**Kick-off: unmanned delivery helicopter**

We are to develop an unmanned, battery-powered helicopter that carries medical supplies between hospitals and outlying clinics. The customer runs the delivery service with its own crews, vans and containers, and flies from car parks and small pads all year. We plan to build 60 aircraft a year.

What it has to do:

- Carry a 7 kg container under the body. The customer's containers have four M5 screws, 106 mm across by 68 mm along, with the load centred between them. A container reaches up to 250 mm below its mounting face and must not touch the ground, even in a hard landing.
- Fly for 45 minutes at 70 km/h.
- Take off at 30 kg, container included.
- Land on hard ground at a sink rate of 2 m/s at 30 kg, with the rotor still carrying the weight, and take no permanent set.
- Travel standing on its landing gear in a van bay 2.8 m long, 0.75 m wide and 0.8 m high. The main blades may fold, but stay on the aircraft.
- Work outdoors from -20 to 40 °C, in rain and snow.
- Let the ground crew cut the drive power at the aircraft, and the pilot cut it by radio even if the autopilot has failed.
- Let the main rotor run on if its drive stops in flight.
- Charge without any body panel coming off. The crew must be able to exchange the batteries with hand tools.

Layout, materials, processes and suppliers are open. Come back with a design, a verdict on each point above, and the weak spots you know of.

**Design reasoning**

**What the flight and the landing ask**

Thirty kilograms is 294 N of lift. The landing brings ½ × 30 × 2² = 60 J. With feet 362 mm ahead of the mast and 506 mm behind it, the rear takes about 40%: 24 J there and 18 J at each front foot. The van bay limits the length, and the container sets the ground clearance.

**Rotor size and body layout**

A 2.6 m rotor sweeps 5.3 m² and needs 1.4 kW of ideal hover power. A 2.0 m rotor would shorten everything, but needs 1.8 kW, so I take the larger one. Its two blades fold aft about their root bolts and lie above the boom, one to each side.

The tail propeller stands 1,780 mm behind the mast, which leaves about 250 mm between the discs. It has its own motor. A shaft from the main gearbox would tie its speed to the rotor's, and so would need a variable-pitch tail head as well as a long shaft with bearings.

One large battery under the mast would be simpler, but the tail needs a counterweight. Boom, tail motor and propeller make 0.74 × 1.0 + 0.23 × 1.78 = 1.15 kg m. A 3.75 kg pack in the nose, 362 mm ahead, gives 1.36 kg m back. The second pack, 4.6 kg, lies in the keel box.

**Turning the mast at 1,150 rpm**

The motor gives 270 rpm/V, or 0.035 N m/A: 4.2 N m at 120 A and 5.7 N m at 160 A. The reduction is 48/26 by belt and 62/15 by gear, 7.63 to 1. After losses the mast gets about 30 N m lasting and 40 N m peak. Hovering should take about 25 N m.

A single gear stage with the same pinion would need a wheel 172 mm across, and the frame is 112 mm wide inside. The belt stage takes out the difference.

A sprag clutch rated at 50 N m sits in the main gear, so the rotor runs on if the motor stops. The plain 20 mm mast sees 25 MPa of shear at peak torque; its keyseat and cross hole see more. A separate thrust bearing passes the lift into the mast tower, so the two radial bearings are spared it.

**Holding and steering the blades**

A 0.55 kg blade with its centre 0.69 m out pulls 0.55 × 120.4² × 0.69 = 5.5 kN. Its 8 mm bolt, in double shear, sees 55 MPa. Each grip runs on two needle bearings and a needle thrust bearing.

A rigid head would save the teeter pin, but it would send flapping moments into the mast every turn. I let the spindle teeter 5° each way between rubber dampers.

Three servos tilt and lift the swashplate. A blade may ask 3 N m of pitch torque, which is 86 N on its link at 35 mm. I allow 200 N for the worst servo link. A servo gives 5 N m on a 19 mm horn, 263 N peak, and 105 N lasting. The polymer race in the turning ring can lose its press fit at -20 °C, so a snap ring holds it too.

**Tail thrust**

Peak mast torque asks 40 / 1.78 = 22 N of side thrust, and hovering 14 N. An 18 inch fixed-pitch propeller on a 500 W motor, 800 W peak, provides it: 22 N takes about 170 W of ideal power.

The boom is carbon tube, 70 × 1.5 mm, at 0.74 kg. The same tube in aluminium would weigh 1.29 kg. I estimate that it rings at 26 Hz standing and 50 Hz in the air, clear of the rotor's 15 to 19 Hz and twice that.

**Landing springs**

The front legs are one 30 × 12 mm bow of 7075. A leg bends at an estimated 50 N/mm, so 18 J ends at √(2 × 18,000 × 50) = 1.34 kN and 27 mm. At the clamp, 229 mm inboard, that makes 1,340 × 229 / 702 = 437 MPa against a yield of 503. The bow must be bent soft and then heat-treated to T6.

The rear leg is a 45 × 2 mm tube of 7075 on a polyurethane buffer, 25 mm high. The two share the 24 J and should end near 2.07 kN. As a straight spring the buffer would take only ½ × 2.07 × 12.5 = 13 J, so its curve has to be measured, and the buffer made taller if it ends harder. At the socket's mouth that gives 2,070 × 226 / 2,781 = 168 MPa. At the tube's end inside the socket I estimate 290 MPa, against a yield of 503.

Together the feet slow the aircraft at up to (2 × 1.34 + 2.07) kN / 30 kg, about 160 m/s². I size the container's fixings for that.

The keel box hangs on four studs by hooks in its sides. With its pack and the container it weighs 12.2 kg and pulls with 2.07 kN, weight included. The load's centre lies behind the rear studs, so until the locking screws help, each rear hook takes 1.17 kN, 3.3 mm from its root. With 3.7 mm of metal above the stud it would bend. With 10.7 mm it sees 1,170 × 3.3 / 28.6 = 135 MPa, against a yield of 193.

**Making 60 a year**

That number doesn't pay for moulds or dies:

- Side plates, latch straps and copper bars are laser-cut, so they stay flat. Keel box and trays are folded from 1.5 mm sheet with a bend radius of one thickness.
- Bulkheads, bridges and head parts are milled or turned, with corner radii that a cutter can reach.
- Canopy, fin, tail housing, feet and antenna mounts are sintered in nylon, which allows hollow and curved shapes.
- Gears are hobbed and hardened.

Blades, boom tube, bearings, belt, pulleys, motors, servos, controllers and batteries are bought.

**Power, leads and the stop circuit**

The packs hold 44 V × 45 Ah = 1,980 Wh. Each has 10 mm² leads and a 100 A fuse. They meet on copper bars beside a 200 A contactor, and two brass posts lead straight down to the main controller. The contactor's coil lies in series with the arming plug, a switch on the flight board, a contact in the radio and one in the crew's stop receiver, so any one of them drops it.

The stop receiver sits behind the radio and answers to a hand-held sender, one for each crew. Against tripping in flight, the sender's button lies under a cover, its message names the one aircraft set on it, and the contact stays closed if the signal fails. The crew tries it before each flight, with the blades at rest.

Tail leads run inside the boom, through a plug that mates as the boom is pushed home. Charge socket, arming plug and master switch sit below the canopy's edge.

**Building and servicing it**

The gearbox is closed first, then the motor and belt go on. Servos are screwed to their bridges, and the side plates close round everything. Landing gear, swashplate, head, tail, keel, canopy and blades follow. Most head and linkage screws come with dry thread lock, which can't run into a bearing.

For a battery change the keel pack's plug is pulled out through a window in the side plate. The keel box then loses four screws, slides 8 mm forward and drops. The nose pack comes out once the nose cowl is off.

**Verdict on the brief**

- 60 a year: met; no piece needs its own mould or die.
- Container: met on its 106 × 68 mm pattern. Four 3 mm spacers are glued under the keel round its screws, because a battery strap passes between them. The keel's underside is 328 mm up, so a 250 mm container stands 75 mm clear, and about 48 mm with the front legs fully bent.
- 45 minutes at 70 km/h: to be tested. An estimated 2,200 W uses 1,650 of 1,980 Wh; cold packs hold less. The flight takes 83%, which cells at -20 °C may not give, so a way to keep them warm until take-off has to be worked out.
- 30 kg at take-off: missed by 0.8 kg on paper. I aimed at 23 + 7 kg, but the pieces add up to about 23.8 kg empty. The milled frame and gearbox parts must lose this, plus what the changes below add; where has to be worked out.
- 2 m/s landing: not met while the parts named below may take a set; then to be tested by dropping the first aircraft. The buffer's stiffness is assumed.
- Van bay: met on size, at 2,525 × 634 × 691 mm against 2,800 × 750 × 800, with the tail propeller in any position. The head, now 665 mm high, leaves 135 mm for the longer mast. Each aircraft is to come with a cradle of polyethylene foam: strapped on the boom 1 m behind the mast, it holds both folded blades about 120 mm above the tube, plus what the mast gains.
- -20 to 40 °C, rain and snow: to be tested.
- Power cut: met. The pilot cuts by radio, whose contact needs no autopilot. The arming plug lies under the rotor disc and serves the crew only with the blades at rest, so while they turn the crew uses the hand-held stop. Any of these cuts also stops the tail motor, so yaw control goes with it; whether that will do in flight is still to be asked of the customer.
- Rotor runs on: met; the clutch frees the mast from a standing gear, and the servos keep their supply.
- Charging and battery exchange: met; the socket opens below the canopy, and hex keys undo the keel box and nose cowl.

Weak spots, all of them open:

- The empty aircraft's centre of mass lies an estimated 14 mm ahead of the mast, and little more is allowable. The cyclic it takes in hover has to be worked out, and the packs moved aft if too little is left.
- Every bow needs a hardness check.
- In the worst landing a boom bulkhead screw may load its hole with 2.8 kN / (4 × 2 mm²) = 350 MPa, against about 390. A harder buffer could exceed that, so the side plates must be thicker there.
- In that landing the leg socket's slit and the corners of the side plates' windows may also yield over a few millimetres. Both parts must be made stronger, and recalculated.
- On the ground the controller must hold cyclic to 4°. A blade tilted that far passes 30 mm over the boom, measured at its axis. Should the controller fail, a blade could strike the boom and throw pieces, so the mast must be lengthened until even a bending blade at the teeter stop clears it. How far a blade bends there with full cyclic has to be worked out first.

The model that follows doesn't have the longer mast, the stronger leg socket and side plates, the lighter milled parts or the cradle yet. All of them hold up its release.

design.py (build123d, millimetres) builds the pieces and their assembly, and ends with product, the parts list, where each made piece names the folder of its shop programs. Part 1 of 4:

FILE: design.py
"""Unmanned delivery helicopter. The mast stands on x = y = 0, the nose points to -y, the aircraft's left is +x."""
import math
from bisect import bisect
from functools import cache
from itertools import accumulate

from build123d import *


LEFT, RIGHT, AFT, FORE, UP, DOWN = (1, 0, 0), (-1, 0, 0), (0, 1, 0), (0, -1, 0), (0, 0, 1), (0, 0, -1)
SIDES = (1, -1)
STANDING = (Align.CENTER, Align.CENTER, Align.MIN)
HANGING = (Align.CENTER, Align.CENTER, Align.MAX)
PITCH = {3: 0.5, 4: 0.7, 5: 0.8, 6: 1, 8: 1.25}
CLEAR = {3: 3.4, 4: 4.5, 5: 5.5, 6: 6.6, 8: 8.5}

# Main rotor
HUB_Z, ROTOR_R, BOLT_R = 646, 1300, 103
ROOT_T, ROOT_R, ROOT_FLAT_L, BLADE_BOLT = 12.5, 20, 67, 8
PARKED_LEAD = 2
# A row: radius, chord, thickness, leading edge ahead of the pitch axis, twist, droop at rest, and at the root the trailing edge's thickness
BLADE_ROOT = [(80, 38, 12, 19, 0, 0, 10), (110, 38.5, 12, 19, 0, 0, 9.6), (140, 46, 11.4, 20, 0.3, 0, 6.6), (170, 62, 10.8, 22.5, 1.2, 0, 3),
              (200, 79, 10.8, 25.2, 2.1, 0.6, 1.6), (230, 90, 10.8, 27.2, 2.7, 1.4, 1.2), (260, 95, 10.8, 27.9, 2.9, 2.2), (290, 96, 10.7, 28, 2.9, 2.9)]
BLADE_SPAN = [(430, 96, 10.4, 28, 2.2, 6.1), (570, 96, 10.1, 28, 1.5, 9.4), (710, 96, 9.8, 28, 0.8, 12.8), (850, 96, 9.5, 28, 0.1, 16.2),
              (1000, 96, 9.2, 28, -0.6, 19.8)]
BLADE_TIP = [(1150, 96, 8.9, 28, -1.3, 23.4), (1180, 94, 8.7, 26, -1.4, 24.1), (1210, 88, 8.1, 20, -1.5, 24.8), (1240, 77, 7.1, 9, -1.7, 25.5),
             (1270, 58, 5.4, -10, -1.8, 26.2), (ROTOR_R, 28, 2.8, -40, -2, 27)]
HUB_D, HUB_HALF, HUB_FLAT, NECK_D, NECK_SPAN, NECK_R = 32, 28, 17.5, 28, (-48, -17), 3
DRIVER_D, DRIVER_H = 40, 12
PIVOT_D, PIVOT_SEAT, PIVOT_BUSH_L = 4, 5.5, 4  # ISO 3547 wrapped bushes in the followers' pivots
HUB_FOOT, DRIVER_Z = NECK_SPAN[0] - DRIVER_H, HUB_Z + NECK_SPAN[0] - DRIVER_H / 2
HUB_BOLT, HUB_BOLT_Z, HUB_BOLT_SEAT, HUB_SLIT, HUB_SLIT_H, HUB_PINCH = 6, 617, 13.5, 1, 22, (-14.5, 7)
HUB_BORE, DAMPER_D, DAMPER_T, DAMPER_X, TEETER_PIN, TEETER_SEAT, TEETER = 19.5, 26, 10, 19.4, 8, 10, 5
GRIP_X, GRIP_D, CHEEK_Z, THROAT_X, CHEEK_R = 34, 42, 17.5, 80, 14
CARRIER_X, CARRIER_FLATS, GRIP_PILOT, GRIP_THREAD, GRIP_PITCH, GRIP_THREAD_X = 31, 30, 28.5, 28, 1, 53
THRUST_X, THRUST_H, BOLT_SEAT, ROOT_PLAY, GRIP_LOCK_X, GRIP_LOCK_WAY = 66, 4, 13, 0.1, 47.4, (0, 1, -1)
JOURNAL, STUB_D, NEEDLE_D, NEEDLE_L, NEEDLES_X = 16, 12, 22, 14, (31.2, 49.5)
HORN_R, ARM_SCREWS, ARM_END, ARM_T, ARM_H, ARM_SEAT = 35, (42, 50), 55, 5.5, 9, 19.3

# Swashplate and servos
SWASH_Z, FIXED_Z, SERVO_Z, SERVO_HORN = 560, 547, 502, 19
SWASH_R = 2 * SERVO_HORN / math.cos(math.radians(30))
SWASH_ARMS, KEEPER_R = (-30, 210, 90), 28.8
BALL_HALF, ROD_END_L, JAM_NUT, WASHER_T = 5, 18, 2.4, 0.8
SERVO_LUGS = [(x, y) for x in (-14, 34) for y in (-5, 5)]
SERVO_SETBACK, LUG_DEPTH, BRIDGE_T, BRIDGE_H, BRIDGE_SCREW = 11, 10, 8, 40, 15
BRIDGE_Y = (-SWASH_R / 2 - SERVO_SETBACK - LUG_DEPTH, SWASH_R + SERVO_SETBACK + LUG_DEPTH)
STAY_ARM, STAY_L, STAY_FOOT_T, STAY_HOLES = 270, FIXED_Z - SERVO_Z, 4, [(-40, 16), (-26, 16)]

# Main drive; heights count from the top of the gearbox plate
DECK_Z, DECK_T, DECK_SPAN = 446, 12, (-176, 60)
MODULE, PINION_TEETH, GEAR_TEETH, SHIFT, BACKLASH = 1.5, 15, 62, 0.3, 0.08
PINION_SPAN, GEAR_SPAN, GEAR_TURN = (2, 20), (3, 19), 180 / GEAR_TEETH - 90
LAY_Y = -MODULE * (PINION_TEETH + GEAR_TEETH) / 2
BELT_PITCH, BELT_CENTRES, BELT_W, SMALL_TEETH, LARGE_TEETH = 5, 80.6, 20, 26, 48
SMALL_D, LARGE_D = (round(teeth * BELT_PITCH / math.pi - 1.14, 2) for teeth in (SMALL_TEETH, LARGE_TEETH))
PULLEY_SPAN, PULLEY_SEAT, FLANGE_D, FLANGE_T = (-36, -14), -33.5, 44, 1.5
MOTOR_Y = LAY_Y - BELT_CENTRES
MOTOR_PCD, MOTOR_SHAFT, MOTOR_H, FAN_H = 30, 10, 100, 8
MOTOR_PLATE, MOTOR_PLATE_T, MOTOR_SLIDE = (64, 72), 6, 4
MOTOR_CLAMPS = [(x, y) for x in (-26, 26) for y in (-28, 28)]
MAST_D, SLIP, TIGHT = 20, 0.04, 0.01  # journals are ground h5 under a clamped ring and j5 under a pressed one, and drawn nominal
MAST_SEAT, LAY_SEAT, FLOATING_SEAT = 37 - TIGHT, 28 - TIGHT, 28.01
MAST_KEY_Z, MAST_KEY_L, LAY_KEY_Z, MOTOR_KEY_Z = 11, 14, -19, -23
MAGNET_Z, SENSOR_HOLES, SENSOR_H = -15.5, [(-9, 21.5), (9, 21.5)], 6
COVER_H, COVER_ROOM, COVER_FLANGE = 28, 22, 4
COVER_HOLES = [(s * x, y) for s in SIDES for x, y in ((44, 44), (46, -40), (24, -72))]
COVER_DOWELS, DOWEL_SEAT = [(32, 50), (-35, -54)], 3.97
TOWER_PILOT, TOWER_PCD, TOWER_FLANGE, TOWER_SEAT, LIFT_SHIM = 41, 53, 5, 58, 0.5

# Frame
FRAME_HALF, FRAME_TOP, PLATE_T, SHEET_T = 56, 526, 2, 1.5
PLATE_X = FRAME_HALF + PLATE_T
KEEL_SPAN, KEEL_Z, KEEL_H, KEEL_SLIDE, STUD_D = (-287, 42), 328, 80, 8, 6
KEEL_HOLES = [(y, 394) for y in (-255, -160, -65, 30)]
KEEL_STUDS, KEEL_LOCKS = KEEL_HOLES[::2], KEEL_HOLES[1::2]
RAIL_W, RAIL_H, RAIL_BEVEL, RAIL_Z = 10, 10, 1.5, 335
RAIL_HOLES, CARGO_HOLES = [-276 + 50 * k for k in range(7)], (-34, 34)  # the container hangs under the mast
CARGO_X, CARGO_SPACER_T = PLATE_X - RAIL_W / 2, 3
FLOOR_Z, FLOOR_T, FLOOR_Y, FLOOR_L = 292, 10, -362, 128
FLOOR_SCREWS, DECK_SCREWS = (-52, 0, 52), (-166, -104, -22, 24, 54)
REAR_WALL_Y, REAR_WALL_T, REAR_WALL_SCREWS = 88, 12, (-32, 4, 40)
STERN_W, STERN_H, STERN_WALL, STERN_Z, STERN_L = 50, 100, 3, 370, 112
STERN_SCREWS, STERN_TIES, SPIGOT_W = [(10, -30), (10, 30)], (-14, 14), STERN_W - 2 * STERN_WALL - 0.4
BOOM_WALL_Y, BOOM_WALL_T, BOOM_WALL_SCREWS = 190, 10, (-33, -20, 20, 33)
FRAME_END = BOOM_WALL_Y + 4  # the side plates run on behind the screws that carry the boom

# Landing gear
BOW_W, BOW_T, BOW_CORNER, BOW_R, KNEE_X, BOW_ANGLE, BOW_LEG = 30, 12, 2, 55, 140, 60, 300
BOW_Z = FLOOR_Z - BOW_T / 2
CLAMP_X, CLAMP_SCREW, CLAMP_H, CLAMP_W, BOW_PAD = 48, 22, 21, 14, 3
TRACK_HALF, PAD_D, PAD_H, SOLE_T, ANKLE = 284, 66, 38, 3, 32
LEG_D, LEG_WALL, LEG_TOP, LEG_SPAN, LEG_BOLT = 45, 2, (0, 192, 362), (62, 442), 406
SOCKET_L, SOCKET_D, SOCKET_WEDGE, EAR, EAR_R, EAR_W, SLIT = 124, 54, 56, (40, 80), 14, 28, 2
SOCKET_SCREWS, SAW_D, SAW_AT = [(-38, -10), (18, -10)], 125, (76, 98)
HEEL_Y, HEEL_D, HEEL_H, HEEL_BALL = 506, 80, 50, 452
SOLE_D, SOLE_BORE, HEEL_BUFFER_T, HEEL_RECESS = PAD_D - 2, 20, 25, 2

# Boom and tail
BOOM_Z, BOOM_D, BOOM_WALL, BOOM_SPAN = 463, 70, 1.5, (259, 1740)
COLLAR_L, COLLAR_D, COLLAR_RIM, SLEEVE_D, SLEEVE_Y, SLEEVE_L = 135, 78, 90, 74, 236, 146
COLLAR_PCD, COLLAR_PILOT, SLEEVE_SCREW, BOND = 60, 42, 10, 0.2
COLLAR_FLOOR, PLUG_POST, PLUG_PLATE_T = 8, 50, 3
BANDS = (530, 578, 1535, 1592)
GNSS_Y, GNSS_RISE = 700, 41
RADIO_Y, HANGER_T, RADIO_DROP, RADIO_SCREWS, PINCH_RISE = 866, 20, 119, (-22, 22), 43
FIN_Y, FIN_FLANGE, FIN_SCREW_ANGLE, FIN_SCREWS = 1270, 4.5, 26, (20, 110)
RIVET_NUT_D, RIVET_NUT_HEAD = 5, 0.4
FIN = [(-28, 0, 132, 16), (-300, 108, 60, 9), (-330, 134, 34, 7)]  # height from the boom's axis, leading edge, chord, thickness
HOUSING_Y, HOUSING_L, HOUSING_D, HOUSING_SCREW, PAD_RISE = 1650, 190, 76, 40, 42
TAIL_Y, STUB_L, PROP_LEAN = 1780, 98, 33
TAIL_PLATE_T, TAIL_PCD, TAIL_MOTOR_H, PROP_HUB_T = 6, 25, 30, 7
TAIL_PLATE_HOLES = [(x, y) for x in (-35, 35) for y in (-10, 10)]
PROP = [(8, 18, 5.5, 9, 0, 0), (44, 32, 4.6, 13, 19, 0), (80, 42, 3.8, 16, 17, 0), (117, 37, 3, 14, 12, 0), (154, 29, 2.4, 11.5, 9, 0),
        (191, 22, 1.8, 8.5, 7, 0), (228, 11, 1.2, 3, 6, 0)]
CAMERA_Y, CAMERA_LEAD_Y, BRACKET_T, BRACKET_HOLES = -479, -443, 3, [(-12, -56), (12, -56)]

# Batteries and electronics
KEEL_PACK, KEEL_PACK_Y, KEEL_STRAPS, KEEL_SOCKET = (92, 330, 74), -94, (-238, 10), (-26, -214)
NOSE_PACK, PACK_PAD, NOSE_STRAPS, NOSE_SOCKET = (106, 112, 148), 3, (-37.5, 37.5), (-20, -370)
STOP, STOP_SCREWS, BUFFER_X, BUFFER_L = (80, 10, 15), (-28, 28), 17.4, 15
BACKUP_PACK, STRAP_W, STRAP_T, PLUG, PLUG_PITCH = (60, 28, 15), 16, 1.2, (21, 10, 20), 11
TRAY_LIP, TRAY_SCREW_Z, TRAY_INSET = 18, 11, 14
POWER_TRAY, POWER_TRAY_L, AVIONICS_TRAY, AVIONICS_TRAY_L = (0, -236, 452), 108, (0, 138, 428), 72
TRAY_NOTCH = (-44, 18, 12)  # its right, left and front edge
BUS_Y, BUS_SIZE, BUS_SCREWS, HOOD_H, HOOD_SCREWS = -23, (103, 60, 12), [(-32, 23), (26, -23)], 22, [(-32, -7), (26, -7)]
BAR_W, BAR_T, BASE_NUT, STUD_SEAT, FUSE_PITCH, FUSE_T = 12, 2, 2.5, 5.5, 30, 1
MINUS_X, KEEL_FUSE_X, NOSE_FUSE_X, BRANCH_FUSE_X, FEED_X, SWITCHED_X = -42, -22, -6, 10, 26, 42
CONTACTOR_AT, CONTACTOR_SCREWS = ((FEED_X + SWITCHED_X) / 2, 31), [(-10, -8), (10, 17)]
SUPPLY_AT, SUPPLY_SCREW, ARMING_AT, ARMING_SCREW, MASTER_AT = (-232, 508), 22, (-172, 418), 18, (-190, 437)
BOX_SIZE, BOX_WALL, BOX_FLOOR, BOSS_H, ISOLATOR_H = (96, 68, 22), 3, 2, 12, 10
GASKET_W, GASKET_T, GASKET_BED, VENT_AT = 2, 2, 1.4, (-34, 0)
BOARD_SIZE, BOARD_T = (74, 58), 1.6
BOARD_HOLES = [(x, y) for x in (-32, 32) for y in (-18, 18)]
LID_HOLES = [(x, y) for x in (-43, 43) for y in (-29, 29)]
ATTITUDE_HOLES = [(-19, 0), (19, 0)]
SHELL_B, SHELL_E, PLUG_EAR = 47, 25, 3  # IEC 60807 D-sub shells, by the distance of their screws
BOARD_SOCKETS = [((0, -21), SHELL_B), ((-10, 21), SHELL_E)]
LOOM_Z, SERVO_LEAD_Z, TAIL_LEAD_Z = 478, 507, 424

# Canopy. A row: y, half width, bottom, top of the belly's curve, foot of the shoulder's curve, crown
CANOPY = [(-517, 10, 342, 351, 357, 368), (-515, 25, 327, 347, 358, 387), (-509, 42, 315, 343, 361, 409),
          (-497, 57, 306, 341, 366, 433), (-477, 68, 300, 340, 375, 458), (-445, 76, 294, 339, 391, 486),
          (-400, 82, 284, 338, 413, 514), (-345, 83.7, 276, 338, 441, 539), (-280, 84.5, 276, 340, 469, 562),
          (-200, 84.5, 306, 360, 488, 577), (-110, 84.5, 350, 396, 496, 585), (-20, 84.5, 378, 422, 496, 585),
          (60, 84.5, 390, 436, 492, 578), (130, 80, 396, 447, 485, 564), (195, 71, 402, 453, 475, 542),
          (232, 61, 407, 457, 469, 525), (258, 50, 412, 460, 465, 512)]
CROWN_N, BELLY_N, COWL_WALL, COWL_HALF = 2.4, 3.2, 1.5, 84.5
SEAMS, SEAM_GAP = (-163, -14), 0.6
CHEEK_Y, WAIST_Z, SKIRT_Z, CHIN_Z, ARCH_Z = -303, 450, 425, 297, 316
MAST_HOLE_D, SCALLOP_Z = 108, 570
LATCHES = [(SEAMS[0], 468), (SEAMS[1], 452)]
LATCH_T, LATCH_HOLES, LATCH_HEAD = 10, (6, 22), 62
PAD_X = 70
NOSE_FIX, MIDDLE_FIX, UPPER_FIX, REAR_FIX = (81, -355, 324), (COWL_HALF, -71, 454), (84, -135, 504), (76, 141, 452)
LOOP_AT, LOOP_W, LOOP_DROP, LOOP_SEAT, LOOP_WIRE = (81, -42, SKIRT_Z), 16, 21, 7, 2


def on(at, way, x=None):
    """A place whose z points along way."""
    return Location(Plane(origin=at, x_dir=x, z_dir=way))


def polar(radius, angle):
    return radius * math.cos(math.radians(angle)), radius * math.sin(math.radians(angle))


def bolt_circle(d, count, start=0):
    return [polar(d / 2, start + 360 * k / count) for k in range(count)]


def outline(*corners):
    """A flat face through corners (x, y), or (x, y, radius) where they are rounded."""
    points, runs = [Vector(*c[:2]) for c in corners], []
    for k, corner in enumerate(corners):
        here = points[k]
        a, b = (points[k - 1] - here).normalized(), (points[(k + 1) % len(points)] - here).normalized()
        half, r = math.acos(a.dot(b)) / 2, sum(corner[2:])
        runs.append((here + a * (r / math.tan(half)), here + (a + b).normalized() * (r / math.sin(half) - r), here + b * (r / math.tan(half))))
    edges = []
    for before, run, corner in zip([runs[-1], *runs], runs, corners):
        edges += [Edge.make_line(before[2], run[0]), *([Edge.make_three_point_arc(*run)] if corner[2:] else [])]
    face = Face(Wire(edges))
    return face if face.normal_at().Z > 0 else -face


def profile(*corners, edge=0.4):
    """A turned section through corners (diameter, length), up the outside and back down the inside; outer edges are chamfered."""
    points, out = [Vector(d / 2, s) for d, s in corners], []
    for k, here in enumerate(points):
        a, b = points[k - 1] - here, points[(k + 1) % len(points)] - here
        if edge and here.X and abs(a.dot(b)) < 1e-6 and b.cross(a).Z > 0 and min(a.length, b.length) > 2.2 * edge:
            out += [here + a.normalized() * edge, here + b.normalized() * edge]
        else:
            out.append(here)
    return [(round(p.X, 4), round(p.Y, 4)) for p in out]


def turned(section, axis=Axis.Z, mode=Mode.ADD):
    across = Vector(AFT if axis == Axis.X else LEFT)
    revolve(Face(Wire.make_polygon([across * r + axis.direction * s for r, s in section])), axis, mode=mode)


def peg(at, way, d, length, mode=Mode.ADD):
    add(Solid.make_cylinder(d / 2, length, Plane(origin=at, z_dir=way)), mode=mode)


def drilled(at, way, d, depth):
    peg(at, way, d, depth, Mode.SUBTRACT)


def tapped(at, way, d, depth):
    """A blind thread, and its core hole two pitches deeper."""
    drilled(at, way, d, depth)
    drilled(at, way, d - PITCH[d], depth + 2 * PITCH[d])


def lead_in(at, way, d):
    add(Solid.make_cone(d / 2 + 0.3, d / 2 - 0.3, 0.6, Plane(origin=at, z_dir=way)), mode=Mode.SUBTRACT)


def keyseat(z, floor, width, length):
    with BuildSketch(Plane.YZ.offset(floor)) as slot:
        with Locations((0, z)):
            SlotOverall(length, width, rotation=90)
    extrude(slot.sketch, amount=width, mode=Mode.SUBTRACT)


def keyway(width, reach):
    add(Solid.make_box(reach, width, 100, Plane((0, -width / 2, -50))), mode=Mode.SUBTRACT)


def gear_face(teeth, shift):
    """Involute teeth of 20 degrees; the first points along +x."""
    angle, pitch_r = math.radians(20), MODULE * teeth / 2
    base, root, tip = pitch_r * math.cos(angle), pitch_r + MODULE * (shift - 1.25), pitch_r + MODULE * (shift + 1)
    half = (MODULE * (math.pi / 2 + 2 * shift * math.tan(angle)) - BACKLASH) / (2 * pitch_r) + math.tan(angle) - angle
    radii = [max(base, root) + (tip - max(base, root)) * k / 4 for k in range(5)]

    def flank(r, tooth, side):
        roll = math.acos(min(base / r, 1))
        return Vector(*polar(r, 360 * tooth / teeth + side * math.degrees(half - math.tan(roll) + roll)))

    edges = []
    for k in range(teeth):
        edges += [Edge.make_spline([flank(r, k, s) for r in radii]) for s in SIDES]
        edges += [Edge.make_line(flank(root, k, s), flank(base, k, s)) for s in SIDES if root < base]
        edges += [Edge.make_three_point_arc(flank(tip, k, -1), polar(tip, 360 * k / teeth), flank(tip, k, 1)),
                  Edge.make_three_point_arc(flank(root, k, 1), polar(root, 360 * (k + 0.5) / teeth), flank(root, k + 1, -1))]
    face = Face(Wire(edges))
    return face if face.normal_at().Z > 0 else -face


def aerofoil(plane, chord, thick, lead, tail=1):
    """A symmetric section, thickest at 30% of its chord, with a blunt trailing edge; its nose lies at x = -lead."""
    poles = [(0, 0), (0, 0.2), (0.05, 0.3), (0.15, 0.5), (0.3, 0.5), (0.55, 0.5), (1, 0)]
    upper, lower = ([plane.from_local_coords((chord * u - lead, s * (thick * v + tail * u / 2))) for u, v in poles] for s in SIDES)
    run = upper[:0:-1] + lower
    return Wire([*(Edge.make_bezier(*run[k:k + 3]) for k in range(0, len(run) - 1, 2)), Edge.make_line(run[-1], run[0])])


def blade_body(rows, ruled=False):
    """A blade along +x whose leading edge faces -y."""
    return Solid.make_loft([aerofoil(Plane(origin=(r, 0, -droop), x_dir=(0, *polar(1, -twist)), z_dir=LEFT), chord, thick, lead, *tail)
                            for r, chord, thick, lead, twist, droop, *tail in rows], ruled)


def arch(y, half, foot, top, power):
    """Half a superellipse across the body, from the left side over to the right."""
    turns = [k * math.pi / 400 for k in range(401)]
    fine = [Vector(half * math.copysign(abs(math.cos(t)) ** (2 / power), math.cos(t)), y,
                   foot + (top - foot) * round(math.sin(t), 9) ** (2 / power)) for t in turns]
    run = [0, *accumulate((b - a).length for a, b in zip(fine, fine[1:]))]
    spots = [(bisect(run, run[-1] * k / 12) - 1, run[-1] * k / 12) for k in range(1, 12)]
    points = [fine[0], *(fine[i] + (fine[i + 1] - fine[i]) * ((s - run[i]) / (run[i + 1] - run[i])) for i, s in spots), fine[-1]]
    rise = math.copysign(run[-1] / 12, top - foot)
    return Edge.make_spline(points, [Vector(0, 0, rise), Vector(0, 0, -rise)], parameters=list(range(13)), scale=False)


def even(rows, count):
    """Rows at even steps, on curves that pass through the given ones and never overshoot them."""
    steps = [math.hypot(b[0] - a[0], max(abs(v - u) for u, v in zip(a[1:], b[1:]))) ** 0.7 for a, b in zip(rows, rows[1:])]
    rates = [[(v - u) / h for u, v in zip(a, b)] for a, b, h in zip(rows, rows[1:], steps)]
    slopes = [rates[0], *([2 * p * q / (p + q) if p * q > 0 else 0 for p, q in zip(a, b)] for a, b in zip(rates, rates[1:])), rates[-1]]
    out = []
    for i in range(count):
        s, k = i * sum(steps) / (count - 1), 0
        while k < len(steps) - 1 and s > steps[k]:
            s, k = s - steps[k], k + 1
        t, h = s / steps[k], steps[k]
        out.append([(1 + 2 * t) * (1 - t) ** 2 * a + t * (1 - t) ** 2 * h * p + t * t * (3 - 2 * t) * b + t * t * (t - 1) * h * q
                    for a, b, p, q in zip(rows[k], rows[k + 1], slopes[k], slopes[k + 1])])
    return out


@cache
def canopy_body(wall=0):
    """The canopy's whole outer body, or with a wall the room inside it, open at the boom."""
    rows = [(y + wall * (y < CANOPY[5][0] or y == CANOPY[-1][0]), half - wall, low + wall, belly, shoulder, top - wall)
            for y, half, low, belly, shoulder, top in CANOPY]
    return Solid.make_loft([
        Wire([arch(y, half, shoulder, top, CROWN_N), Edge.make_line((-half, y, shoulder), (-half, y, belly)),
              arch(y, -half, belly, low, BELLY_N), Edge.make_line((half, y, belly), (half, y, shoulder))])
        for y, half, low, belly, shoulder, top in even(rows, 30)])



def cowl(side_view, *fixes):
    """The stretch of the canopy's shell inside a side view, with screw pads in each flank."""
    with BuildPart() as part:
        with BuildSketch(Plane.YZ):
            add(outline(*side_view))
        extrude(amount=COWL_HALF + 20, both=True)
        add(canopy_body(), mode=Mode.INTERSECT)
        add(canopy_body(COWL_WALL), mode=Mode.SUBTRACT)
        drilled((0, 0, SERVO_Z), UP, MAST_HOLE_D, 120)
        drilled((-100, 0, SCALLOP_Z + MAST_HOLE_D / 2), LEFT, MAST_HOLE_D, 200)
        for seat, y, z in fixes:
            for s in SIDES:
                peg((s * PAD_X, y, z), (s, 0, 0), 14, min(seat + 1.5, COWL_HALF - 0.8) - PAD_X)
                if seat < COWL_HALF:
                    drilled((s * seat, y, z), (s, 0, 0), 10, 10)
                drilled((s * PAD_X, y, z), (s, 0, 0), 3.8, 20)
    return part.part


def make_nose_cowl():
    seam = SEAMS[0] - SEAM_GAP / 2
    with BuildPart() as part:
        add(cowl([(-540, CHIN_Z), (-492, CHIN_Z), (-474, ARCH_Z, 16), (-440, ARCH_Z, 16), (-422, CHIN_Z, 16), (CHEEK_Y, CHIN_Z, 28),
                  (CHEEK_Y, WAIST_Z, 5), (seam, WAIST_Z), (seam, 600), (-540, 600)], NOSE_FIX))
        with BuildSketch(Plane.XY.offset(CHIN_Z - 10)):  # cooling air comes in round the nose floor
            add(outline((-63, -462, 22), (63, -462, 22), (63, CHEEK_Y), (-63, CHEEK_Y)))
        extrude(amount=40, mode=Mode.SUBTRACT)
        latch_notches(LATCHES[0])
    return part.part


def latch_notches(latch):
    for rise in LATCH_HOLES:
        drilled((-100, latch[0], latch[1] + rise), LEFT, 4, 200)


def make_middle_cowl():
    front, back = SEAMS[0] + SEAM_GAP / 2, SEAMS[1] - SEAM_GAP / 2
    with BuildPart() as part:
        add(cowl([(front, SKIRT_Z, 4), (back - 15, SKIRT_Z, 3), (back - 15, SKIRT_Z + 14, 3), (back, SKIRT_Z + 14), (back, 600), (front, 600)],
                 MIDDLE_FIX, UPPER_FIX))
        for latch in LATCHES:
            latch_notches(latch)
        with Locations(LOOP_AT):  # the pull loop is bonded into this lug
            Box(5.6, LOOP_W + 6, LOOP_SEAT + 2, align=STANDING)
        for s in SIDES:
            drilled(Vector(LOOP_AT) + Vector(0, s * LOOP_W / 2, 0), UP, LOOP_WIRE + BOND, LOOP_SEAT)
    return part.part


def make_pull_loop():
    half, knee = LOOP_W / 2, LOOP_W / 2 - LOOP_DROP
    with BuildPart() as part:
        with BuildLine(Plane.YZ) as path:
            Line((-half, LOOP_SEAT), (-half, knee))
            ThreePointArc((-half, knee), (0, -LOOP_DROP), (half, knee))
            Line((half, knee), (half, LOOP_SEAT))
        with BuildSketch(Plane(origin=(0, -half, LOOP_SEAT))):
            Circle(LOOP_WIRE / 2)
        sweep(path=path.wire())
    return part.part


@cache
def make_cowl_plate():
    """Spreads the load of the middle cowl's lower screw."""
    with BuildPart() as part:
        with BuildSketch():
            add(outline((-11, -9.5, 7), (21, -3, 2.2), (21, 3, 2.2), (-11, 9.5, 7)))
        extrude(amount=WASHER_T)
        Hole(CLEAR[3] / 2)
    return part.part


def make_rear_cowl():
    front = SEAMS[1] + SEAM_GAP / 2
    with BuildPart() as part:
        add(cowl([(front, SKIRT_Z + 12), (front + 30, SKIRT_Z, 30), (280, SKIRT_Z), (280, 600), (front, 600)], REAR_FIX))
        latch_notches(LATCHES[1])
    return part.part


@cache
def make_latch_strap():
    """Lies over a seam of the canopy and pinches both edges on its two posts; a screw in its head keeps them from lifting there."""
    with BuildPart() as part:
        with BuildSketch():
            add(outline((0, -4, 6), (17, -22, 6), (27, -12, 6), (LATCH_T, 0, 5), (LATCH_T, 68, 12), (1, 88, 2), (-5, 85, 2), (0, 66, 10)))
            with Locations((17, -13)):
                Circle(2, mode=Mode.SUBTRACT)
        extrude(amount=LATCH_T / 2, both=True)
        for rise in LATCH_HOLES:
            drilled((0, rise, 0), LEFT, CLEAR[3], LATCH_T)
        drilled((0, LATCH_HEAD, 0), LEFT, 3, LATCH_T)
    return part.part


# ---- Frame

def tray_holes(at, length):
    return [(at[1] + s * (length / 2 - TRAY_INSET), at[2] + TRAY_SCREW_Z) for s in SIDES]


FRAME_HOLES = [*((y, DECK_Z - DECK_T / 2) for y in DECK_SCREWS),
               *((y + math.copysign(BRIDGE_T / 2, y), SERVO_Z + s * BRIDGE_SCREW) for y in BRIDGE_Y for s in SIDES),
               *((FLOOR_Y + y, FLOOR_Z + FLOOR_T / 2) for y in FLOOR_SCREWS),
               *((REAR_WALL_Y - REAR_WALL_T / 2, STERN_Z + z) for z in REAR_WALL_SCREWS),
               *((BOOM_WALL_Y - BOOM_WALL_T / 2, BOOM_Z + z) for z in BOOM_WALL_SCREWS)]
TRAY_HOLES = [*tray_holes(POWER_TRAY, POWER_TRAY_L), *tray_holes(AVIONICS_TRAY, AVIONICS_TRAY_L)]
LATCH_POSTS = [(y, z + rise) for y, z in LATCHES for rise in LATCH_HOLES]
COWL_POSTS = [fix[1:] for fix in (NOSE_FIX, MIDDLE_FIX, UPPER_FIX, REAR_FIX)]
SUPPLY_HOLES = [(SUPPLY_AT[0] + s * SUPPLY_SCREW, SUPPLY_AT[1]) for s in SIDES]
ARMING_HOLES = [(ARMING_AT[0] + s * ARMING_SCREW, ARMING_AT[1]) for s in SIDES]


@cache
def make_side_plate():
    """Drawn flat: its x is the aircraft's y, its y the height."""
    bay = KEEL_SPAN[0] - KEEL_SLIDE - 2
    with BuildPart() as part:
        with BuildSketch():
            add(outline((FLOOR_Y - FLOOR_L / 2, FLOOR_Z, 4), (bay, FLOOR_Z, 4), (bay, 386, 6), (KEEL_SPAN[1] + 1, 386, 4),
                        (KEEL_SPAN[1] + 1, KEEL_Z, 3), (REAR_WALL_Y, KEEL_Z, 3), (REAR_WALL_Y, 423, 8), (FRAME_END, 423, 3), (FRAME_END, 504, 4),
                        (90, FRAME_TOP, 20), (-270, FRAME_TOP, 30), (FLOOR_Y - FLOOR_L / 2, 440, 20)))
            for window in ([(-410, 340), (-314, 340), (-410, 424)], [(-314, 358), (-314, 482), (-400, 434)],
                           [(-296, 408), (-204, 408), (-204, 448), (-296, 448)], [(-296, 476), (-180, 476), (-180, 497), (-296, 497)],
                           [(-148, 456), (-86, 456), (-62, 512), (-114, 512), (-148, 480)], [(0, 456), (88, 456), (50, 480), (50, 512), (0, 512)],
                           [(100, 466), (170, 466), (170, 492), (100, 508)]):
                add(outline(*((*corner, 7) for corner in window)), mode=Mode.SUBTRACT)
            with Locations((-40, 418)):  # vents beside the belt, too narrow for a finger
                with GridLocations(50, 12, 4, 2):
                    SlotOverall(42, 7, mode=Mode.SUBTRACT)
            with Locations(ARMING_AT):
                RectangleRounded(24, 13, 2, mode=Mode.SUBTRACT)
            with Locations(MASTER_AT):
                Circle(3.2, mode=Mode.SUBTRACT)
            with Locations(*FRAME_HOLES):
                Circle(CLEAR[4] / 2, mode=Mode.SUBTRACT)
            with Locations(*TRAY_HOLES):
                Circle(1.9, mode=Mode.SUBTRACT)
            with Locations(*LATCH_POSTS, *COWL_POSTS, *SUPPLY_HOLES, *ARMING_HOLES):
                Circle(CLEAR[3] / 2, mode=Mode.SUBTRACT)
            with Locations(*KEEL_HOLES):
                Circle(2.1, mode=Mode.SUBTRACT)
        extrude(amount=PLATE_T)
    return part.part


def channel(half, height, length):
    """Sheet bent to a U along y, with an inside radius of one thickness."""
    inner = half - SHEET_T
    section = outline((-half, height), (-half, 0, 2 * SHEET_T), (half, 0, 2 * SHEET_T), (half, height),
                      (inner, height), (inner, SHEET_T, SHEET_T), (-inner, SHEET_T, SHEET_T), (-inner, height))
    extrude(Plane.XZ * section, amount=length / 2, both=True)


KEEL_Y, KEEL_L = sum(KEEL_SPAN) / 2, KEEL_SPAN[1] - KEEL_SPAN[0]
STOP_Y = KEEL_PACK_Y - (KEEL_PACK[1] + STOP[1]) / 2 - PACK_PAD


def make_keel_box():
    """Hangs on four studs in hooked slots, and is locked by four screws; it comes off forward and then down."""
    with BuildPart() as part:
        channel(PLATE_X + SHEET_T, KEEL_H, KEEL_L)
        with BuildSketch(Plane.YZ):
            r = STUD_D / 2 + 0.3
            with Locations(*((y - KEEL_Y, z - KEEL_Z) for y, z in KEEL_STUDS)):
                add(outline((-r, -r, 3), (KEEL_SLIDE + r, -r, 3), (KEEL_SLIDE + r, 20), (KEEL_SLIDE - r, 20), (KEEL_SLIDE - r, r, 1), (-r, r, 3)))
        extrude(amount=70, both=True, mode=Mode.SUBTRACT)
        for y, z in KEEL_LOCKS:
            drilled((-70, y - KEEL_Y, z - KEEL_Z), LEFT, 3.8, 140)
        for y in RAIL_HOLES:
            drilled((-70, y - KEEL_Y, RAIL_Z - KEEL_Z), LEFT, CLEAR[3], 140)
        with BuildSketch():  # the battery's straps
            with Locations(*((s * (KEEL_PACK[0] / 2 + 1), y - KEEL_Y) for s in SIDES for y in KEEL_STRAPS)):
                SlotCenterToCenter(STRAP_W + 1, 2, rotation=90)
        extrude(amount=SHEET_T, mode=Mode.SUBTRACT)
        for s in SIDES:
            for y in CARGO_HOLES:
                drilled((s * CARGO_X, y - KEEL_Y, 0), UP, CLEAR[5], SHEET_T)
        for x in STOP_SCREWS:
            drilled((x, STOP_Y - KEEL_Y, 0), UP, CLEAR[4], SHEET_T)
    return part.part


def make_pack_stop():
    """Keeps the keel battery from sliding forward."""
    with BuildPart() as part:
        Box(*STOP, align=STANDING)
        with Locations(*((x, 0) for x in STOP_SCREWS)):
            Hole(2)
    return part.part


@cache
def make_cargo_rail():
    """Stiffens the keel's corner, guides the battery and takes the container's M5 screws. It lies on the keel's floor, bevelled to clear the bend."""
    with BuildPart() as part:
        Box(RAIL_W, KEEL_L, RAIL_H, align=STANDING)
        chamfer(part.edges().filter_by(Axis.Y).group_by(Axis.Z)[0], RAIL_BEVEL)
        for y in RAIL_HOLES:
            drilled((-RAIL_W / 2, y - KEEL_Y, RAIL_Z - KEEL_Z - SHEET_T), LEFT, 3, RAIL_W)
        with Locations(*((0, y - KEEL_Y) for y in CARGO_HOLES)):
            Hole(2.5)
    return part.part


def edge_threads(spots):
    """M4 in both edges of a piece that stands between the side plates."""
    for s in SIDES:
        for y, z in spots:
            tapped((s * FRAME_HALF, y, z), (-s, 0, 0), 4, 9.5)


def make_nose_floor():
    """A padded lip at each end keeps the nose battery from sliding."""
    with BuildPart() as part:
        with BuildSketch():
            RectangleRounded(2 * FRAME_HALF, FLOOR_L, 3)
            with Locations((0, 3)):
                RectangleRounded(60, 100, 10, mode=Mode.SUBTRACT)
            with Locations(*((s * FRAME_HALF, y) for s in SIDES for y in NOSE_STRAPS)):
                RectangleRounded(2 * FRAME_HALF - NOSE_PACK[0], STRAP_W + 5, 2.3, mode=Mode.SUBTRACT)
        extrude(amount=FLOOR_T + STOP[2])
        with Locations((0, 0, FLOOR_T)):
            Box(2 * FRAME_HALF, NOSE_PACK[1] + 2 * PACK_PAD, STOP[2], align=STANDING, mode=Mode.SUBTRACT)
        with GridLocations(2 * CLAMP_X, 2 * CLAMP_SCREW, 2, 2):
            Hole(2.5)
        with Locations(*BRACKET_HOLES):
            Hole(2)
        edge_threads([(y, FLOOR_T / 2) for y in FLOOR_SCREWS])
    return part.part


def make_rear_bulkhead():
    """Closes the keel; the stern tube sits on its spigot. Its z points aft."""
    with BuildPart() as part:
        with BuildSketch():
            add(outline((-FRAME_HALF, 50, 2), (-FRAME_HALF, -42, 2), (-25, -50, 2), (25, -50, 2), (FRAME_HALF, -42, 2), (FRAME_HALF, 50, 2)))
        extrude(amount=-REAR_WALL_T)
        with BuildSketch():
            RectangleRounded(SPIGOT_W, STERN_H - 2 * STERN_WALL - 0.6, 4)
        extrude(amount=18)
        with BuildSketch():
            RectangleRounded(24, 84, 7)
        extrude(amount=20, both=True, mode=Mode.SUBTRACT)
        with BuildSketch(Plane.XY.offset(-2)):
            with Locations((0, 3)):
                RectangleRounded(84, 78, 7)
        extrude(amount=-REAR_WALL_T, mode=Mode.SUBTRACT)
        edge_threads([(z, -REAR_WALL_T / 2) for z in REAR_WALL_SCREWS])
        for back, z in STERN_SCREWS:
            drilled((-STERN_W / 2, z, back), LEFT, 5, STERN_W)
        for s in SIDES:
            tapped((s * BUFFER_X, 0, -2), UP, 4, 11.5)
    return part.part


def make_boom_bulkhead():
    half = BOOM_Z - STERN_Z - STERN_H / 2
    with BuildPart() as part:
        with BuildSketch():
            RectangleRounded(2 * FRAME_HALF, 2 * half, 3)
            Circle(COLLAR_PILOT / 2, mode=Mode.SUBTRACT)
        extrude(amount=-BOOM_WALL_T)
        lead_in((0, 0, 0), DOWN, COLLAR_PILOT)
        with Locations(*bolt_circle(COLLAR_PCD, 6, 30)):
            Hole(CLEAR[5] / 2)
        edge_threads([(z, -BOOM_WALL_T / 2) for z in BOOM_WALL_SCREWS])
        for x in STERN_TIES:
            tapped((x, -half, -BOOM_WALL_T / 2), AFT, 5, 11.5)
    return part.part


LEG = Plane(origin=LEG_TOP, x_dir=RIGHT, z_dir=(0, 1, -1))
STERN_HOLES = [*((REAR_WALL_Y + back, STERN_Z + z) for back, z in STERN_SCREWS),
               *(tuple(LEG.from_local_coords((0, *spot)))[1:] for spot in SOCKET_SCREWS)]


def make_stern_tube():
    with BuildPart() as part:
        with BuildSketch(Plane.XZ):
            Rectangle(STERN_W, STERN_H)
            Rectangle(STERN_W - 2 * STERN_WALL, STERN_H - 2 * STERN_WALL, mode=Mode.SUBTRACT)
        extrude(amount=-2 * STERN_L)
        split(bisect_by=Plane(origin=(0, STERN_L, 0), z_dir=LEG.z_dir), keep=Keep.BOTTOM)
        for y, z in STERN_HOLES:
            drilled((-STERN_W / 2, y - REAR_WALL_Y, z - STERN_Z), LEFT, CLEAR[5], STERN_W)
        for x in STERN_TIES:
            drilled((x, BOOM_WALL_Y - BOOM_WALL_T / 2 - REAR_WALL_Y, STERN_H / 2), DOWN, CLEAR[5], STERN_WALL)
    return part.part


def tray(length, holes):
    with BuildPart() as part:
        channel(FRAME_HALF, TRAY_LIP, length)
        for y, z in tray_holes((0, 0, 0), length):
            drilled((-FRAME_HALF, y, z), LEFT, 4.2, 2 * FRAME_HALF)
        with Locations(*holes):
            Hole(CLEAR[3] / 2)
    return part.part


def make_power_tray():
    right, left, front = TRAY_NOTCH
    with BuildPart() as part:
        add(tray(POWER_TRAY_L, [*((x, BUS_Y + y) for x, y in BUS_SCREWS), *((CONTACTOR_AT[0] + x, CONTACTOR_AT[1] + y) for x, y in CONTACTOR_SCREWS)]))
        extrude(outline((right, front, 3), (left, front, 3), (left, POWER_TRAY_L), (right, POWER_TRAY_L)), amount=SHEET_T, mode=Mode.SUBTRACT)
        with Locations(*((x, BUS_Y + y) for x, y in POWER_POSTS)):
            Hole(7)
    return part.part


def make_avionics_tray():
    return tray(AVIONICS_TRAY_L, BOARD_HOLES)


def make_camera_bracket():
    reach = CAMERA_Y - FLOOR_Y
    with BuildPart() as part:
        with BuildSketch():
            add(outline((-22, -48, 4), (-18, reach - 14, 8), (18, reach - 14, 8), (22, -48, 4)))
            with Locations(*BRACKET_HOLES):
                Circle(CLEAR[4] / 2, mode=Mode.SUBTRACT)
            with Locations((-10, reach), (10, reach)):
                Circle(CLEAR[3] / 2, mode=Mode.SUBTRACT)
            with Locations((0, CAMERA_LEAD_Y - FLOOR_Y)):
                Circle(6, mode=Mode.SUBTRACT)
        extrude(amount=BRACKET_T)
    return part.part


# ---- Landing gear

BOW_WAY = Vector(math.cos(math.radians(BOW_ANGLE)), 0, -math.sin(math.radians(BOW_ANGLE)))
BOW_END = Vector(KNEE_X, 0, 0) + BOW_WAY * BOW_LEG


def make_front_bow():
    """The landing spring: it takes a sink rate of 2 m/s at 30 kg without a set."""
    with BuildPart() as part:
        with BuildLine(Plane.XZ) as path:
            FilletPolyline((BOW_END.X, BOW_END.Z), (KNEE_X, 0), (-KNEE_X, 0), (-BOW_END.X, BOW_END.Z), radius=BOW_R)
        with BuildSketch(Plane(origin=BOW_END, x_dir=AFT, z_dir=BOW_WAY)):
            RectangleRounded(BOW_W, BOW_T, BOW_CORNER)
        sweep(path=path.wire())
        bolt = BOW_END - BOW_WAY * ANKLE
        for s in SIDES:
            drilled((s * bolt.X, -BOW_W, bolt.Z), AFT, CLEAR[4], 2 * BOW_W)
    return part.part


@cache
def make_bow_clamp():
    """Stands 0.4 short of the floor, so that its screws squeeze the bow; a rubber pad in it lets the bow flex."""
    with BuildPart() as part:
        with BuildSketch(Plane.XY.offset(-CLAMP_H)):
            RectangleRounded(CLAMP_W, 2 * CLAMP_SCREW + 12, 4)
        extrude(amount=CLAMP_H - 0.4)
        Box(20, BOW_W + 0.3, BOW_T + BOW_PAD, align=HANGING, mode=Mode.SUBTRACT)
        with GridLocations(0, 2 * CLAMP_SCREW, 1, 2):
            Hole(CLEAR[5] / 2)
    return part.part


FOOT_SOCKET = Plane(origin=BOW_END + Vector(-TRACK_HALF, 0, BOW_Z), x_dir=AFT, z_dir=-BOW_WAY)
FOOT_BOLT, FOOT_GRIP = FOOT_SOCKET.from_local_coords((0, 0, ANKLE)), 19
HEEL_BOLT, HEEL_GRIP = LEG.from_local_coords((0, 0, LEG_BOLT)), 26.5


def foot_pad(d, height, underside=SOLE_T):
    with BuildPart() as pad:
        with Locations((0, 0, underside)):
            Cylinder(d / 2, height - underside, align=STANDING)
        fillet(pad.edges().sort_by(Axis.Z)[-1], 7)
    return pad.part


@cache
def make_front_foot():
    with BuildPart() as part:
        add(foot_pad(PAD_D, PAD_H))
        with BuildSketch(FOOT_SOCKET.offset(2)):
            RectangleRounded(48, 34, 14)
        with BuildSketch(FOOT_SOCKET.offset(ANKLE + 12)):
            RectangleRounded(BOW_W + 8, BOW_T + 8, 8)
        loft()
        with BuildSketch(FOOT_SOCKET):
            RectangleRounded(BOW_W + 0.5, BOW_T + 0.5, BOW_CORNER)
        extrude(amount=60, mode=Mode.SUBTRACT)
        for s in SIDES:
            drilled(FOOT_BOLT, (0, s, 0), CLEAR[4], 30)
            drilled(FOOT_BOLT + Vector(0, s * FOOT_GRIP, 0), (0, s, 0), 12, 10)
        drilled(FOOT_SOCKET.origin + Vector(0, 0, 4), DOWN, 5, 40)  # drain
    return part.part


def make_rear_foot():
    """Stands on the heel buffer, which is bonded into the recess under it with polyurethane adhesive."""
    ball = Plane(origin=LEG.from_local_coords((0, 0, HEEL_BALL)) - Vector(0, HEEL_Y, 0), x_dir=LEFT, z_dir=-LEG.z_dir)
    socket = ball.offset(HEEL_BALL - LEG_SPAN[1])
    bolt, seat = HEEL_BOLT - Vector(0, HEEL_Y, 0), SOLE_T + HEEL_BUFFER_T
    with BuildPart() as part:
        add(foot_pad(HEEL_D, HEEL_H, seat - HEEL_RECESS))
        with Locations(ball.location):
            Sphere(30)
            Cone(29.5, 26.5, 60, align=STANDING)
        drilled(socket.origin, socket.z_dir, LEG_D + 0.5, 70)
        drilled((0, 0, seat), DOWN, SOLE_D + 2 * BOND, seat)
        lead_in((0, 0, seat - HEEL_RECESS), UP, SOLE_D + 2 * BOND)
        for s in SIDES:
            drilled(bolt, (s, 0, 0), CLEAR[4], 35)
            drilled(bolt + Vector(s * HEEL_GRIP, 0, 0), (s, 0, 0), 12, 10)
        drilled(socket.from_local_coords((0, 5 - LEG_D / 2, 0)), LEG.z_dir, 5, 20)  # drains through the buffer's bore
    return part.part


def make_heel_buffer():
    """The rear landing spring: a sink rate of 2 m/s at 30 kg squeezes it to half its height."""
    with BuildPart() as part:
        Cylinder(SOLE_D / 2, HEEL_BUFFER_T, align=STANDING)
        Hole(SOLE_BORE / 2)
    return part.part

@cache
def make_sole():
    with BuildPart() as part:
        Cylinder(SOLE_D / 2, SOLE_T, align=STANDING)
        Hole(SOLE_BORE / 2)
    return part.part


def make_leg_socket():
    """Its z runs down the rear leg. Two tongues sit in the stern tube; the slit barrel pinches the leg."""
    r = SOCKET_D / 2
    with BuildPart() as part:
        with BuildSketch(Plane.YZ):
            add(outline((-58, 0), (34, 0), (34, 10, 4), (r + 1, SOCKET_WEDGE), (-r - 1, SOCKET_WEDGE), (-58, 10, 4)))
            add(outline((-53, 7, 8.5), (29, 7, 8.5), (23, 50, 8.5), (-25, 50, 8.5)), mode=Mode.SUBTRACT)
        extrude(amount=r + 1, both=True)
        with BuildSketch(Plane.YZ):
            for v, s in SOCKET_SCREWS:
                add(outline((v - 9, 0), (v - 9, s - 8), (v + 9, s - 8), (v + 9, 0)))
        extrude(amount=SPIGOT_W / 2, both=True)
        peg((0, 0, SOCKET_WEDGE), UP, SOCKET_D, SOCKET_L - SOCKET_WEDGE)
        with BuildSketch(Plane.XY.offset(SOCKET_WEDGE)) as ear:
            Circle(r)
            Rectangle(EAR_W, EAR[0] + EAR_R, align=(Align.CENTER, Align.MIN))
            fillet([v for v in ear.vertices() if 10 < v.Y < r], 8.5)
        extrude(amount=EAR[1] + EAR_R - SOCKET_WEDGE)
        with BuildSketch(Plane.YZ):
            top, out = EAR[1] + EAR_R, EAR[0] + EAR_R
            add(outline((r + 1, SOCKET_WEDGE), (out + 5, SOCKET_WEDGE), (out + 5, top + 5), (r + 4, top + 5), (r + 4, top),
                        (out - 0.5, top, 13), (out - 0.5, EAR[1] - 10, 13), (r + 1, SOCKET_WEDGE + 7, 8.5)))
        extrude(amount=r, both=True, mode=Mode.SUBTRACT)
        drilled((0, 0, LEG_SPAN[0]), UP, LEG_D + 0.1, SOCKET_L)
        drilled((0, 0, 30), UP, 32, SOCKET_L)
        drilled((-SLIT / 2, *SAW_AT), LEFT, SAW_D, SLIT)
        drilled((0, *EAR), RIGHT, CLEAR[6], r)
        drilled((0, *EAR), LEFT, 6, r)
        for spot in SOCKET_SCREWS:
            for s in SIDES:
                tapped((s * SPIGOT_W / 2, *spot), (-s, 0, 0), 5, 11.5)
    return part.part


def make_rear_leg():
    with BuildPart() as part:
        Cylinder(LEG_D / 2, LEG_SPAN[1] - LEG_SPAN[0], align=STANDING)
        Hole(LEG_D / 2 - LEG_WALL)
        drilled((-LEG_D, 0, LEG_BOLT - LEG_SPAN[0]), LEFT, CLEAR[4], 2 * LEG_D)
    return part.part


# ---- Gearbox and belt stage

def make_gearbox_plate():
    with BuildPart() as part:
        with BuildSketch():
            with Locations((0, sum(DECK_SPAN) / 2)):
                RectangleRounded(2 * FRAME_HALF, DECK_SPAN[1] - DECK_SPAN[0], 3)
            with Locations((0, MOTOR_Y)):  # the motor lifts out with its pulley; air and leads pass beside it
                SlotCenterToCenter(MOTOR_SLIDE, FLANGE_D + 4, rotation=90, mode=Mode.SUBTRACT)
                with Locations((-42.5, 5), (42.5, 5)):
                    RectangleRounded(15, 48, 6.5, mode=Mode.SUBTRACT)
        extrude(amount=-DECK_T)
        with BuildSketch():  # the motor plate's slideway, open at the front
            with Locations((0, MOTOR_Y - 10)):
                RectangleRounded(MOTOR_PLATE[0] + 0.3, MOTOR_PLATE[1] + MOTOR_SLIDE + 21, 7)
        extrude(amount=-MOTOR_PLATE_T, mode=Mode.SUBTRACT)
        with BuildSketch(Plane.XY.offset(-3)):
            with Locations((0, -87.5)):
                RectangleRounded(84, 17, 7)
            with Locations((0, 35)):
                RectangleRounded(74, 20, 7)
            with Locations((-32.5, -6), (32.5, -6)):
                RectangleRounded(19, 54, 7)
        extrude(amount=-DECK_T, mode=Mode.SUBTRACT)
        CounterBoreHole(16, MAST_SEAT / 2, 9)  # seat of a 6904
        with Locations((0, LAY_Y)):
            CounterBoreHole(12, LAY_SEAT / 2, 8)  # seat of a 6001
        lead_in((0, 0, 0), DOWN, MAST_SEAT)
        lead_in((0, LAY_Y, 0), DOWN, LAY_SEAT)
        with Locations(*COVER_HOLES, *((x, MOTOR_Y + y) for x, y in MOTOR_CLAMPS)):
            Hole(2)
        with Locations(*COVER_DOWELS):
            Hole(DOWEL_SEAT / 2)
        for x, y in SENSOR_HOLES:
            tapped((x, y, -DECK_T), UP, 3, 7.5)
        edge_threads([(y, -DECK_T / 2) for y in DECK_SCREWS])
    return part.part


def make_motor_plate():
    """Slides to tension the belt; its four clamp screws are reached from above, beside the motor."""
    with BuildPart() as part:
        with BuildSketch():
            RectangleRounded(*MOTOR_PLATE, 7)
            with Locations(*MOTOR_CLAMPS):
                SlotCenterToCenter(MOTOR_SLIDE, CLEAR[4], rotation=90, mode=Mode.SUBTRACT)
        extrude(amount=-MOTOR_PLATE_T)
        Hole(8)
        with Locations(*bolt_circle(MOTOR_PCD, 4, 45)):
            Hole(CLEAR[4] / 2)
    return part.part


def gear_case(large, small):
    with BuildSketch() as shape:
        with Locations(Rot(0, 0, -90)):
            Circle(large)
        with Locations(Pos(0, LAY_Y) * Rot(0, 0, 90)):
            Circle(small)
        fillet([v for v in shape.vertices() if LAY_Y + 1 < v.Y < -10], 8.5)
    return shape.sketch


def make_gearbox_cover():
    """The gears run in grease; liquid gasket seals the flange and the tower."""
    with BuildPart() as part:
        with BuildSketch():
            add(outline((-55, 57, 14), (-55, -46, 10), (-27, -81, 8), (27, -81, 8), (55, -46, 10), (55, 57, 14)))
        extrude(amount=COVER_FLANGE)
        extrude(gear_case(52.5, 19.5), amount=COVER_H)
        peg((0, LAY_Y, COVER_H), UP, 35, 5)
        extrude(gear_case(50, 17), amount=COVER_ROOM, mode=Mode.SUBTRACT)
        drilled((0, LAY_Y, COVER_ROOM), UP, FLOATING_SEAT, 8.2)  # a 6001 slides in it
        drilled((0, LAY_Y, COVER_ROOM), UP, 22, 9)
        Hole(TOWER_PILOT / 2)
        with Locations(*bolt_circle(TOWER_PCD, 6), *COVER_DOWELS):
            Hole(2)
        with Locations(*COVER_HOLES):
            Hole(CLEAR[4] / 2)
    return part.part


TOWER = profile((35.2, COVER_ROOM + 0.5), (TOWER_PILOT - SLIP, COVER_ROOM + 0.5), (TOWER_PILOT - SLIP, COVER_H), (62, COVER_H),
                (62, COVER_H + TOWER_FLANGE), (43, COVER_H + TOWER_FLANGE), (43, TOWER_SEAT + 16), (MAST_SEAT, TOWER_SEAT + 16), (MAST_SEAT, TOWER_SEAT),
                (30, TOWER_SEAT), (30, COVER_ROOM + 10 + LIFT_SHIM), (35.2, COVER_ROOM + 10 + LIFT_SHIM))


def make_mast_tower():
    """Holds the upper 6904 and the lip seal from above, and from below the 51104, shimmed so that it takes the lift."""
    with BuildPart() as part:
        turned(TOWER)
        with Locations(*bolt_circle(TOWER_PCD, 6)):
            Hole(CLEAR[4] / 2)
    return part.part


MAST_FOOT, END_THREAD = -8.7, 16
MAST_TOP = HUB_Z + NECK_SPAN[1] - DECK_Z
MAST = profile((0, MAST_FOOT), (MAST_D, MAST_FOOT), (MAST_D, 18), (27, 18), (27, COVER_ROOM), (MAST_D, COVER_ROOM), (MAST_D, 76),
               (MAST_D - SLIP, 76.5), (MAST_D - SLIP, MAST_TOP), (0, MAST_TOP), edge=0.5)
MAST_KEYSEAT = (MAST_KEY_Z, 7.5, 6, MAST_KEY_L + 6)  # its straight flanks are as long as the clutch


def make_mast():
    """Its only cross hole lies inside the hub, square to the blades, where their bending doesn't strain it."""
    with BuildPart() as part:
        turned(MAST)
        tapped((0, 0, MAST_FOOT), UP, 8, END_THREAD)
        keyseat(*MAST_KEYSEAT)
        drilled((0, -MAST_D, HUB_BOLT_Z - DECK_Z), AFT, HUB_BOLT, 2 * MAST_D)
    return part.part


def ring_section(d, bore, length):
    return profile((bore, 0), (d, 0), (d, length), (bore, length), edge=0.3)


def turned_piece(section, axis=Axis.Z):
    with BuildPart() as part:
        turned(section, axis)
    return part.part


MAST_SPACER, END_WASHER, PULLEY_WASHER = ring_section(25, 20.1, 4), ring_section(24, CLEAR[8], 2.5), ring_section(20, CLEAR[5], 2)


def make_mast_spacer():
    return turned_piece(MAST_SPACER)


@cache
def make_end_washer():
    return turned_piece(END_WASHER)


def make_pulley_washer():
    return turned_piece(PULLEY_WASHER)


GEAR_D, PINION_D = MODULE * (GEAR_TEETH + 2 - 2 * SHIFT), MODULE * (PINION_TEETH + 2 + 2 * SHIFT)
CLUTCH_SEAT, CLUTCH_KEYWAY = 46.98, (3, 25.1)  # tight on a CSK20PP; its outer key's width, and depth from the axis
MAIN_GEAR = profile((CLUTCH_SEAT, GEAR_SPAN[0]), (GEAR_D, GEAR_SPAN[0]), (GEAR_D, GEAR_SPAN[1]), (43, GEAR_SPAN[1]), (43, 18), (CLUTCH_SEAT, 18))


def make_main_gear():
    with BuildPart() as part:
        extrude(Pos(0, 0, GEAR_SPAN[0]) * gear_face(GEAR_TEETH, -SHIFT), amount=GEAR_SPAN[1] - GEAR_SPAN[0])
        drilled((0, 0, 0), UP, CLUTCH_SEAT, 18)
        Hole(21.5)
        keyway(*CLUTCH_KEYWAY)
        with BuildSketch(Plane.XY.offset(GEAR_SPAN[0] + 5)):
            Circle(40.5)
            Circle(28.5, mode=Mode.SUBTRACT)
        extrude(amount=20, mode=Mode.SUBTRACT)
        with PolarLocations(34.5, 8):
            Hole(5)
    return part.part


LAY_FOOT, LAY_THREAD = -29.7, 11.5
LAYSHAFT = profile((0, LAY_FOOT), (12, LAY_FOOT), (12, 0), (16, 0), (16, COVER_ROOM), (12, COVER_ROOM), (12, COVER_ROOM + 8), (0, COVER_ROOM + 8))


def make_layshaft():
    with BuildPart() as part:
        turned(LAYSHAFT)
        extrude(Pos(0, 0, PINION_SPAN[0]) * gear_face(PINION_TEETH, SHIFT), amount=PINION_SPAN[1] - PINION_SPAN[0])
        tapped((0, 0, LAY_FOOT), UP, 5, LAY_THREAD)
        keyseat(LAY_KEY_Z, 3.6, 4, 16)
    return part.part


@cache
def disc(d, bore, thick):
    with BuildPart() as part:
        Cylinder(d / 2, thick, align=STANDING)
        Hole(bore / 2)
    return part.part


# ---- Swashplate and its servos

@cache
def make_servo_bridge():
    """Ties the side plates together and has seats for two standard servos, 40 x 20 with holes at 48 x 10."""
    with BuildPart() as part:
        with BuildSketch():
            RectangleRounded(2 * FRAME_HALF, BRIDGE_H, 1.5)
            with GridLocations(2 * (SERVO_HORN + 10), 0, 2, 1):
                RectangleRounded(41, 21, 2.5, mode=Mode.SUBTRACT)
        extrude(amount=-BRIDGE_T)
        with Locations(*((s * (SERVO_HORN + x), y) for s in SIDES for x, y in SERVO_LUGS), *STAY_HOLES):
            Hole(1.5)
        edge_threads([(s * BRIDGE_SCREW, -BRIDGE_T / 2) for s in SIDES])
    return part.part


def make_stay_bracket():
    """Stands on the front bridge; the stay from its head keeps the fixed ring from turning."""
    head, back = FIXED_Z - SERVO_Z, -BRIDGE_T - STAY_FOOT_T
    with BuildPart() as part:
        with BuildSketch(Plane.XY.offset(back)):
            add(outline((-STAY_L - 6, 11, 2), (-20, 11, 2), (-20, 22, 4), (-STAY_L + 4, head + 5, 4), (-STAY_L - 6, head + 5, 4)))
        extrude(amount=-SWASH_R - BALL_HALF - BRIDGE_Y[0] - back)
        with Locations((0, 0, -BRIDGE_T)):
            Box(2 * FRAME_HALF, BRIDGE_H + 0.2, BRIDGE_T, align=STANDING, mode=Mode.SUBTRACT)
        with Locations(*((x, y, -BRIDGE_T) for x, y in STAY_HOLES)):
            Hole(CLEAR[3] / 2)
        drilled((-STAY_L, head, back), UP, 3, BRIDGE_T)
    return part.part


def star(radius, reach, width, angles):
    """A disc with straight arms, rounded at their roots."""
    with BuildSketch() as shape:
        Circle(radius)
        for angle in angles:
            Rectangle(reach, width, rotation=angle, align=(Align.MIN, Align.CENTER))
        roots = [polar(radius, angle + s * math.degrees(math.asin(width / 2 / radius))) for angle in angles for s in SIDES]
        fillet([shape.vertices().sort_by_distance(root)[0] for root in roots], 4.5)
    return shape.sketch


RING_DROP = FIXED_Z - SWASH_Z
TURNING_RING = profile((34.97, RING_DROP - 8), (40, RING_DROP - 8), (40, RING_DROP + 3.5), (43, RING_DROP + 3.5), (43, -5), (62, -5),
                       (62, 7.5), (32, 7.5), (32, 6), (34.97, 6), edge=0.3)
CLIP_GROOVE = (38.5, RING_DROP - 5.1, RING_DROP - 3.5)  # snap ring WR 40
RACE_GROOVE = (36, -7.6, -6)  # snap ring BR 35 under the spherical bearing
CLIP_WALL, CLIP_T = 2.3, 1.5
FIXED_RING = profile((49, -5.5), (80, -5.5), (80, 3.5), (52 - TIGHT, 3.5), (52 - TIGHT, -3.5), (49, -3.5), edge=0.3)  # seat of a 6808


def make_turning_ring():
    with BuildPart() as part:
        turned(TURNING_RING)
        for (d, low, high), mouth in ((CLIP_GROOVE, 21), (RACE_GROOVE, 17)):
            turned([(d / 2, low), (mouth, low), (mouth, high), (d / 2, high)], mode=Mode.SUBTRACT)
        extrude(star(22, HORN_R - BALL_HALF, 9, (0, 90, 180, 270)), amount=30, both=True, mode=Mode.INTERSECT)
        for angle in (0, 90, 180, 270):
            tapped((*polar(HORN_R - BALL_HALF, angle), 0), (*polar(-1, angle), 0), 3, 7.5)
    return part.part
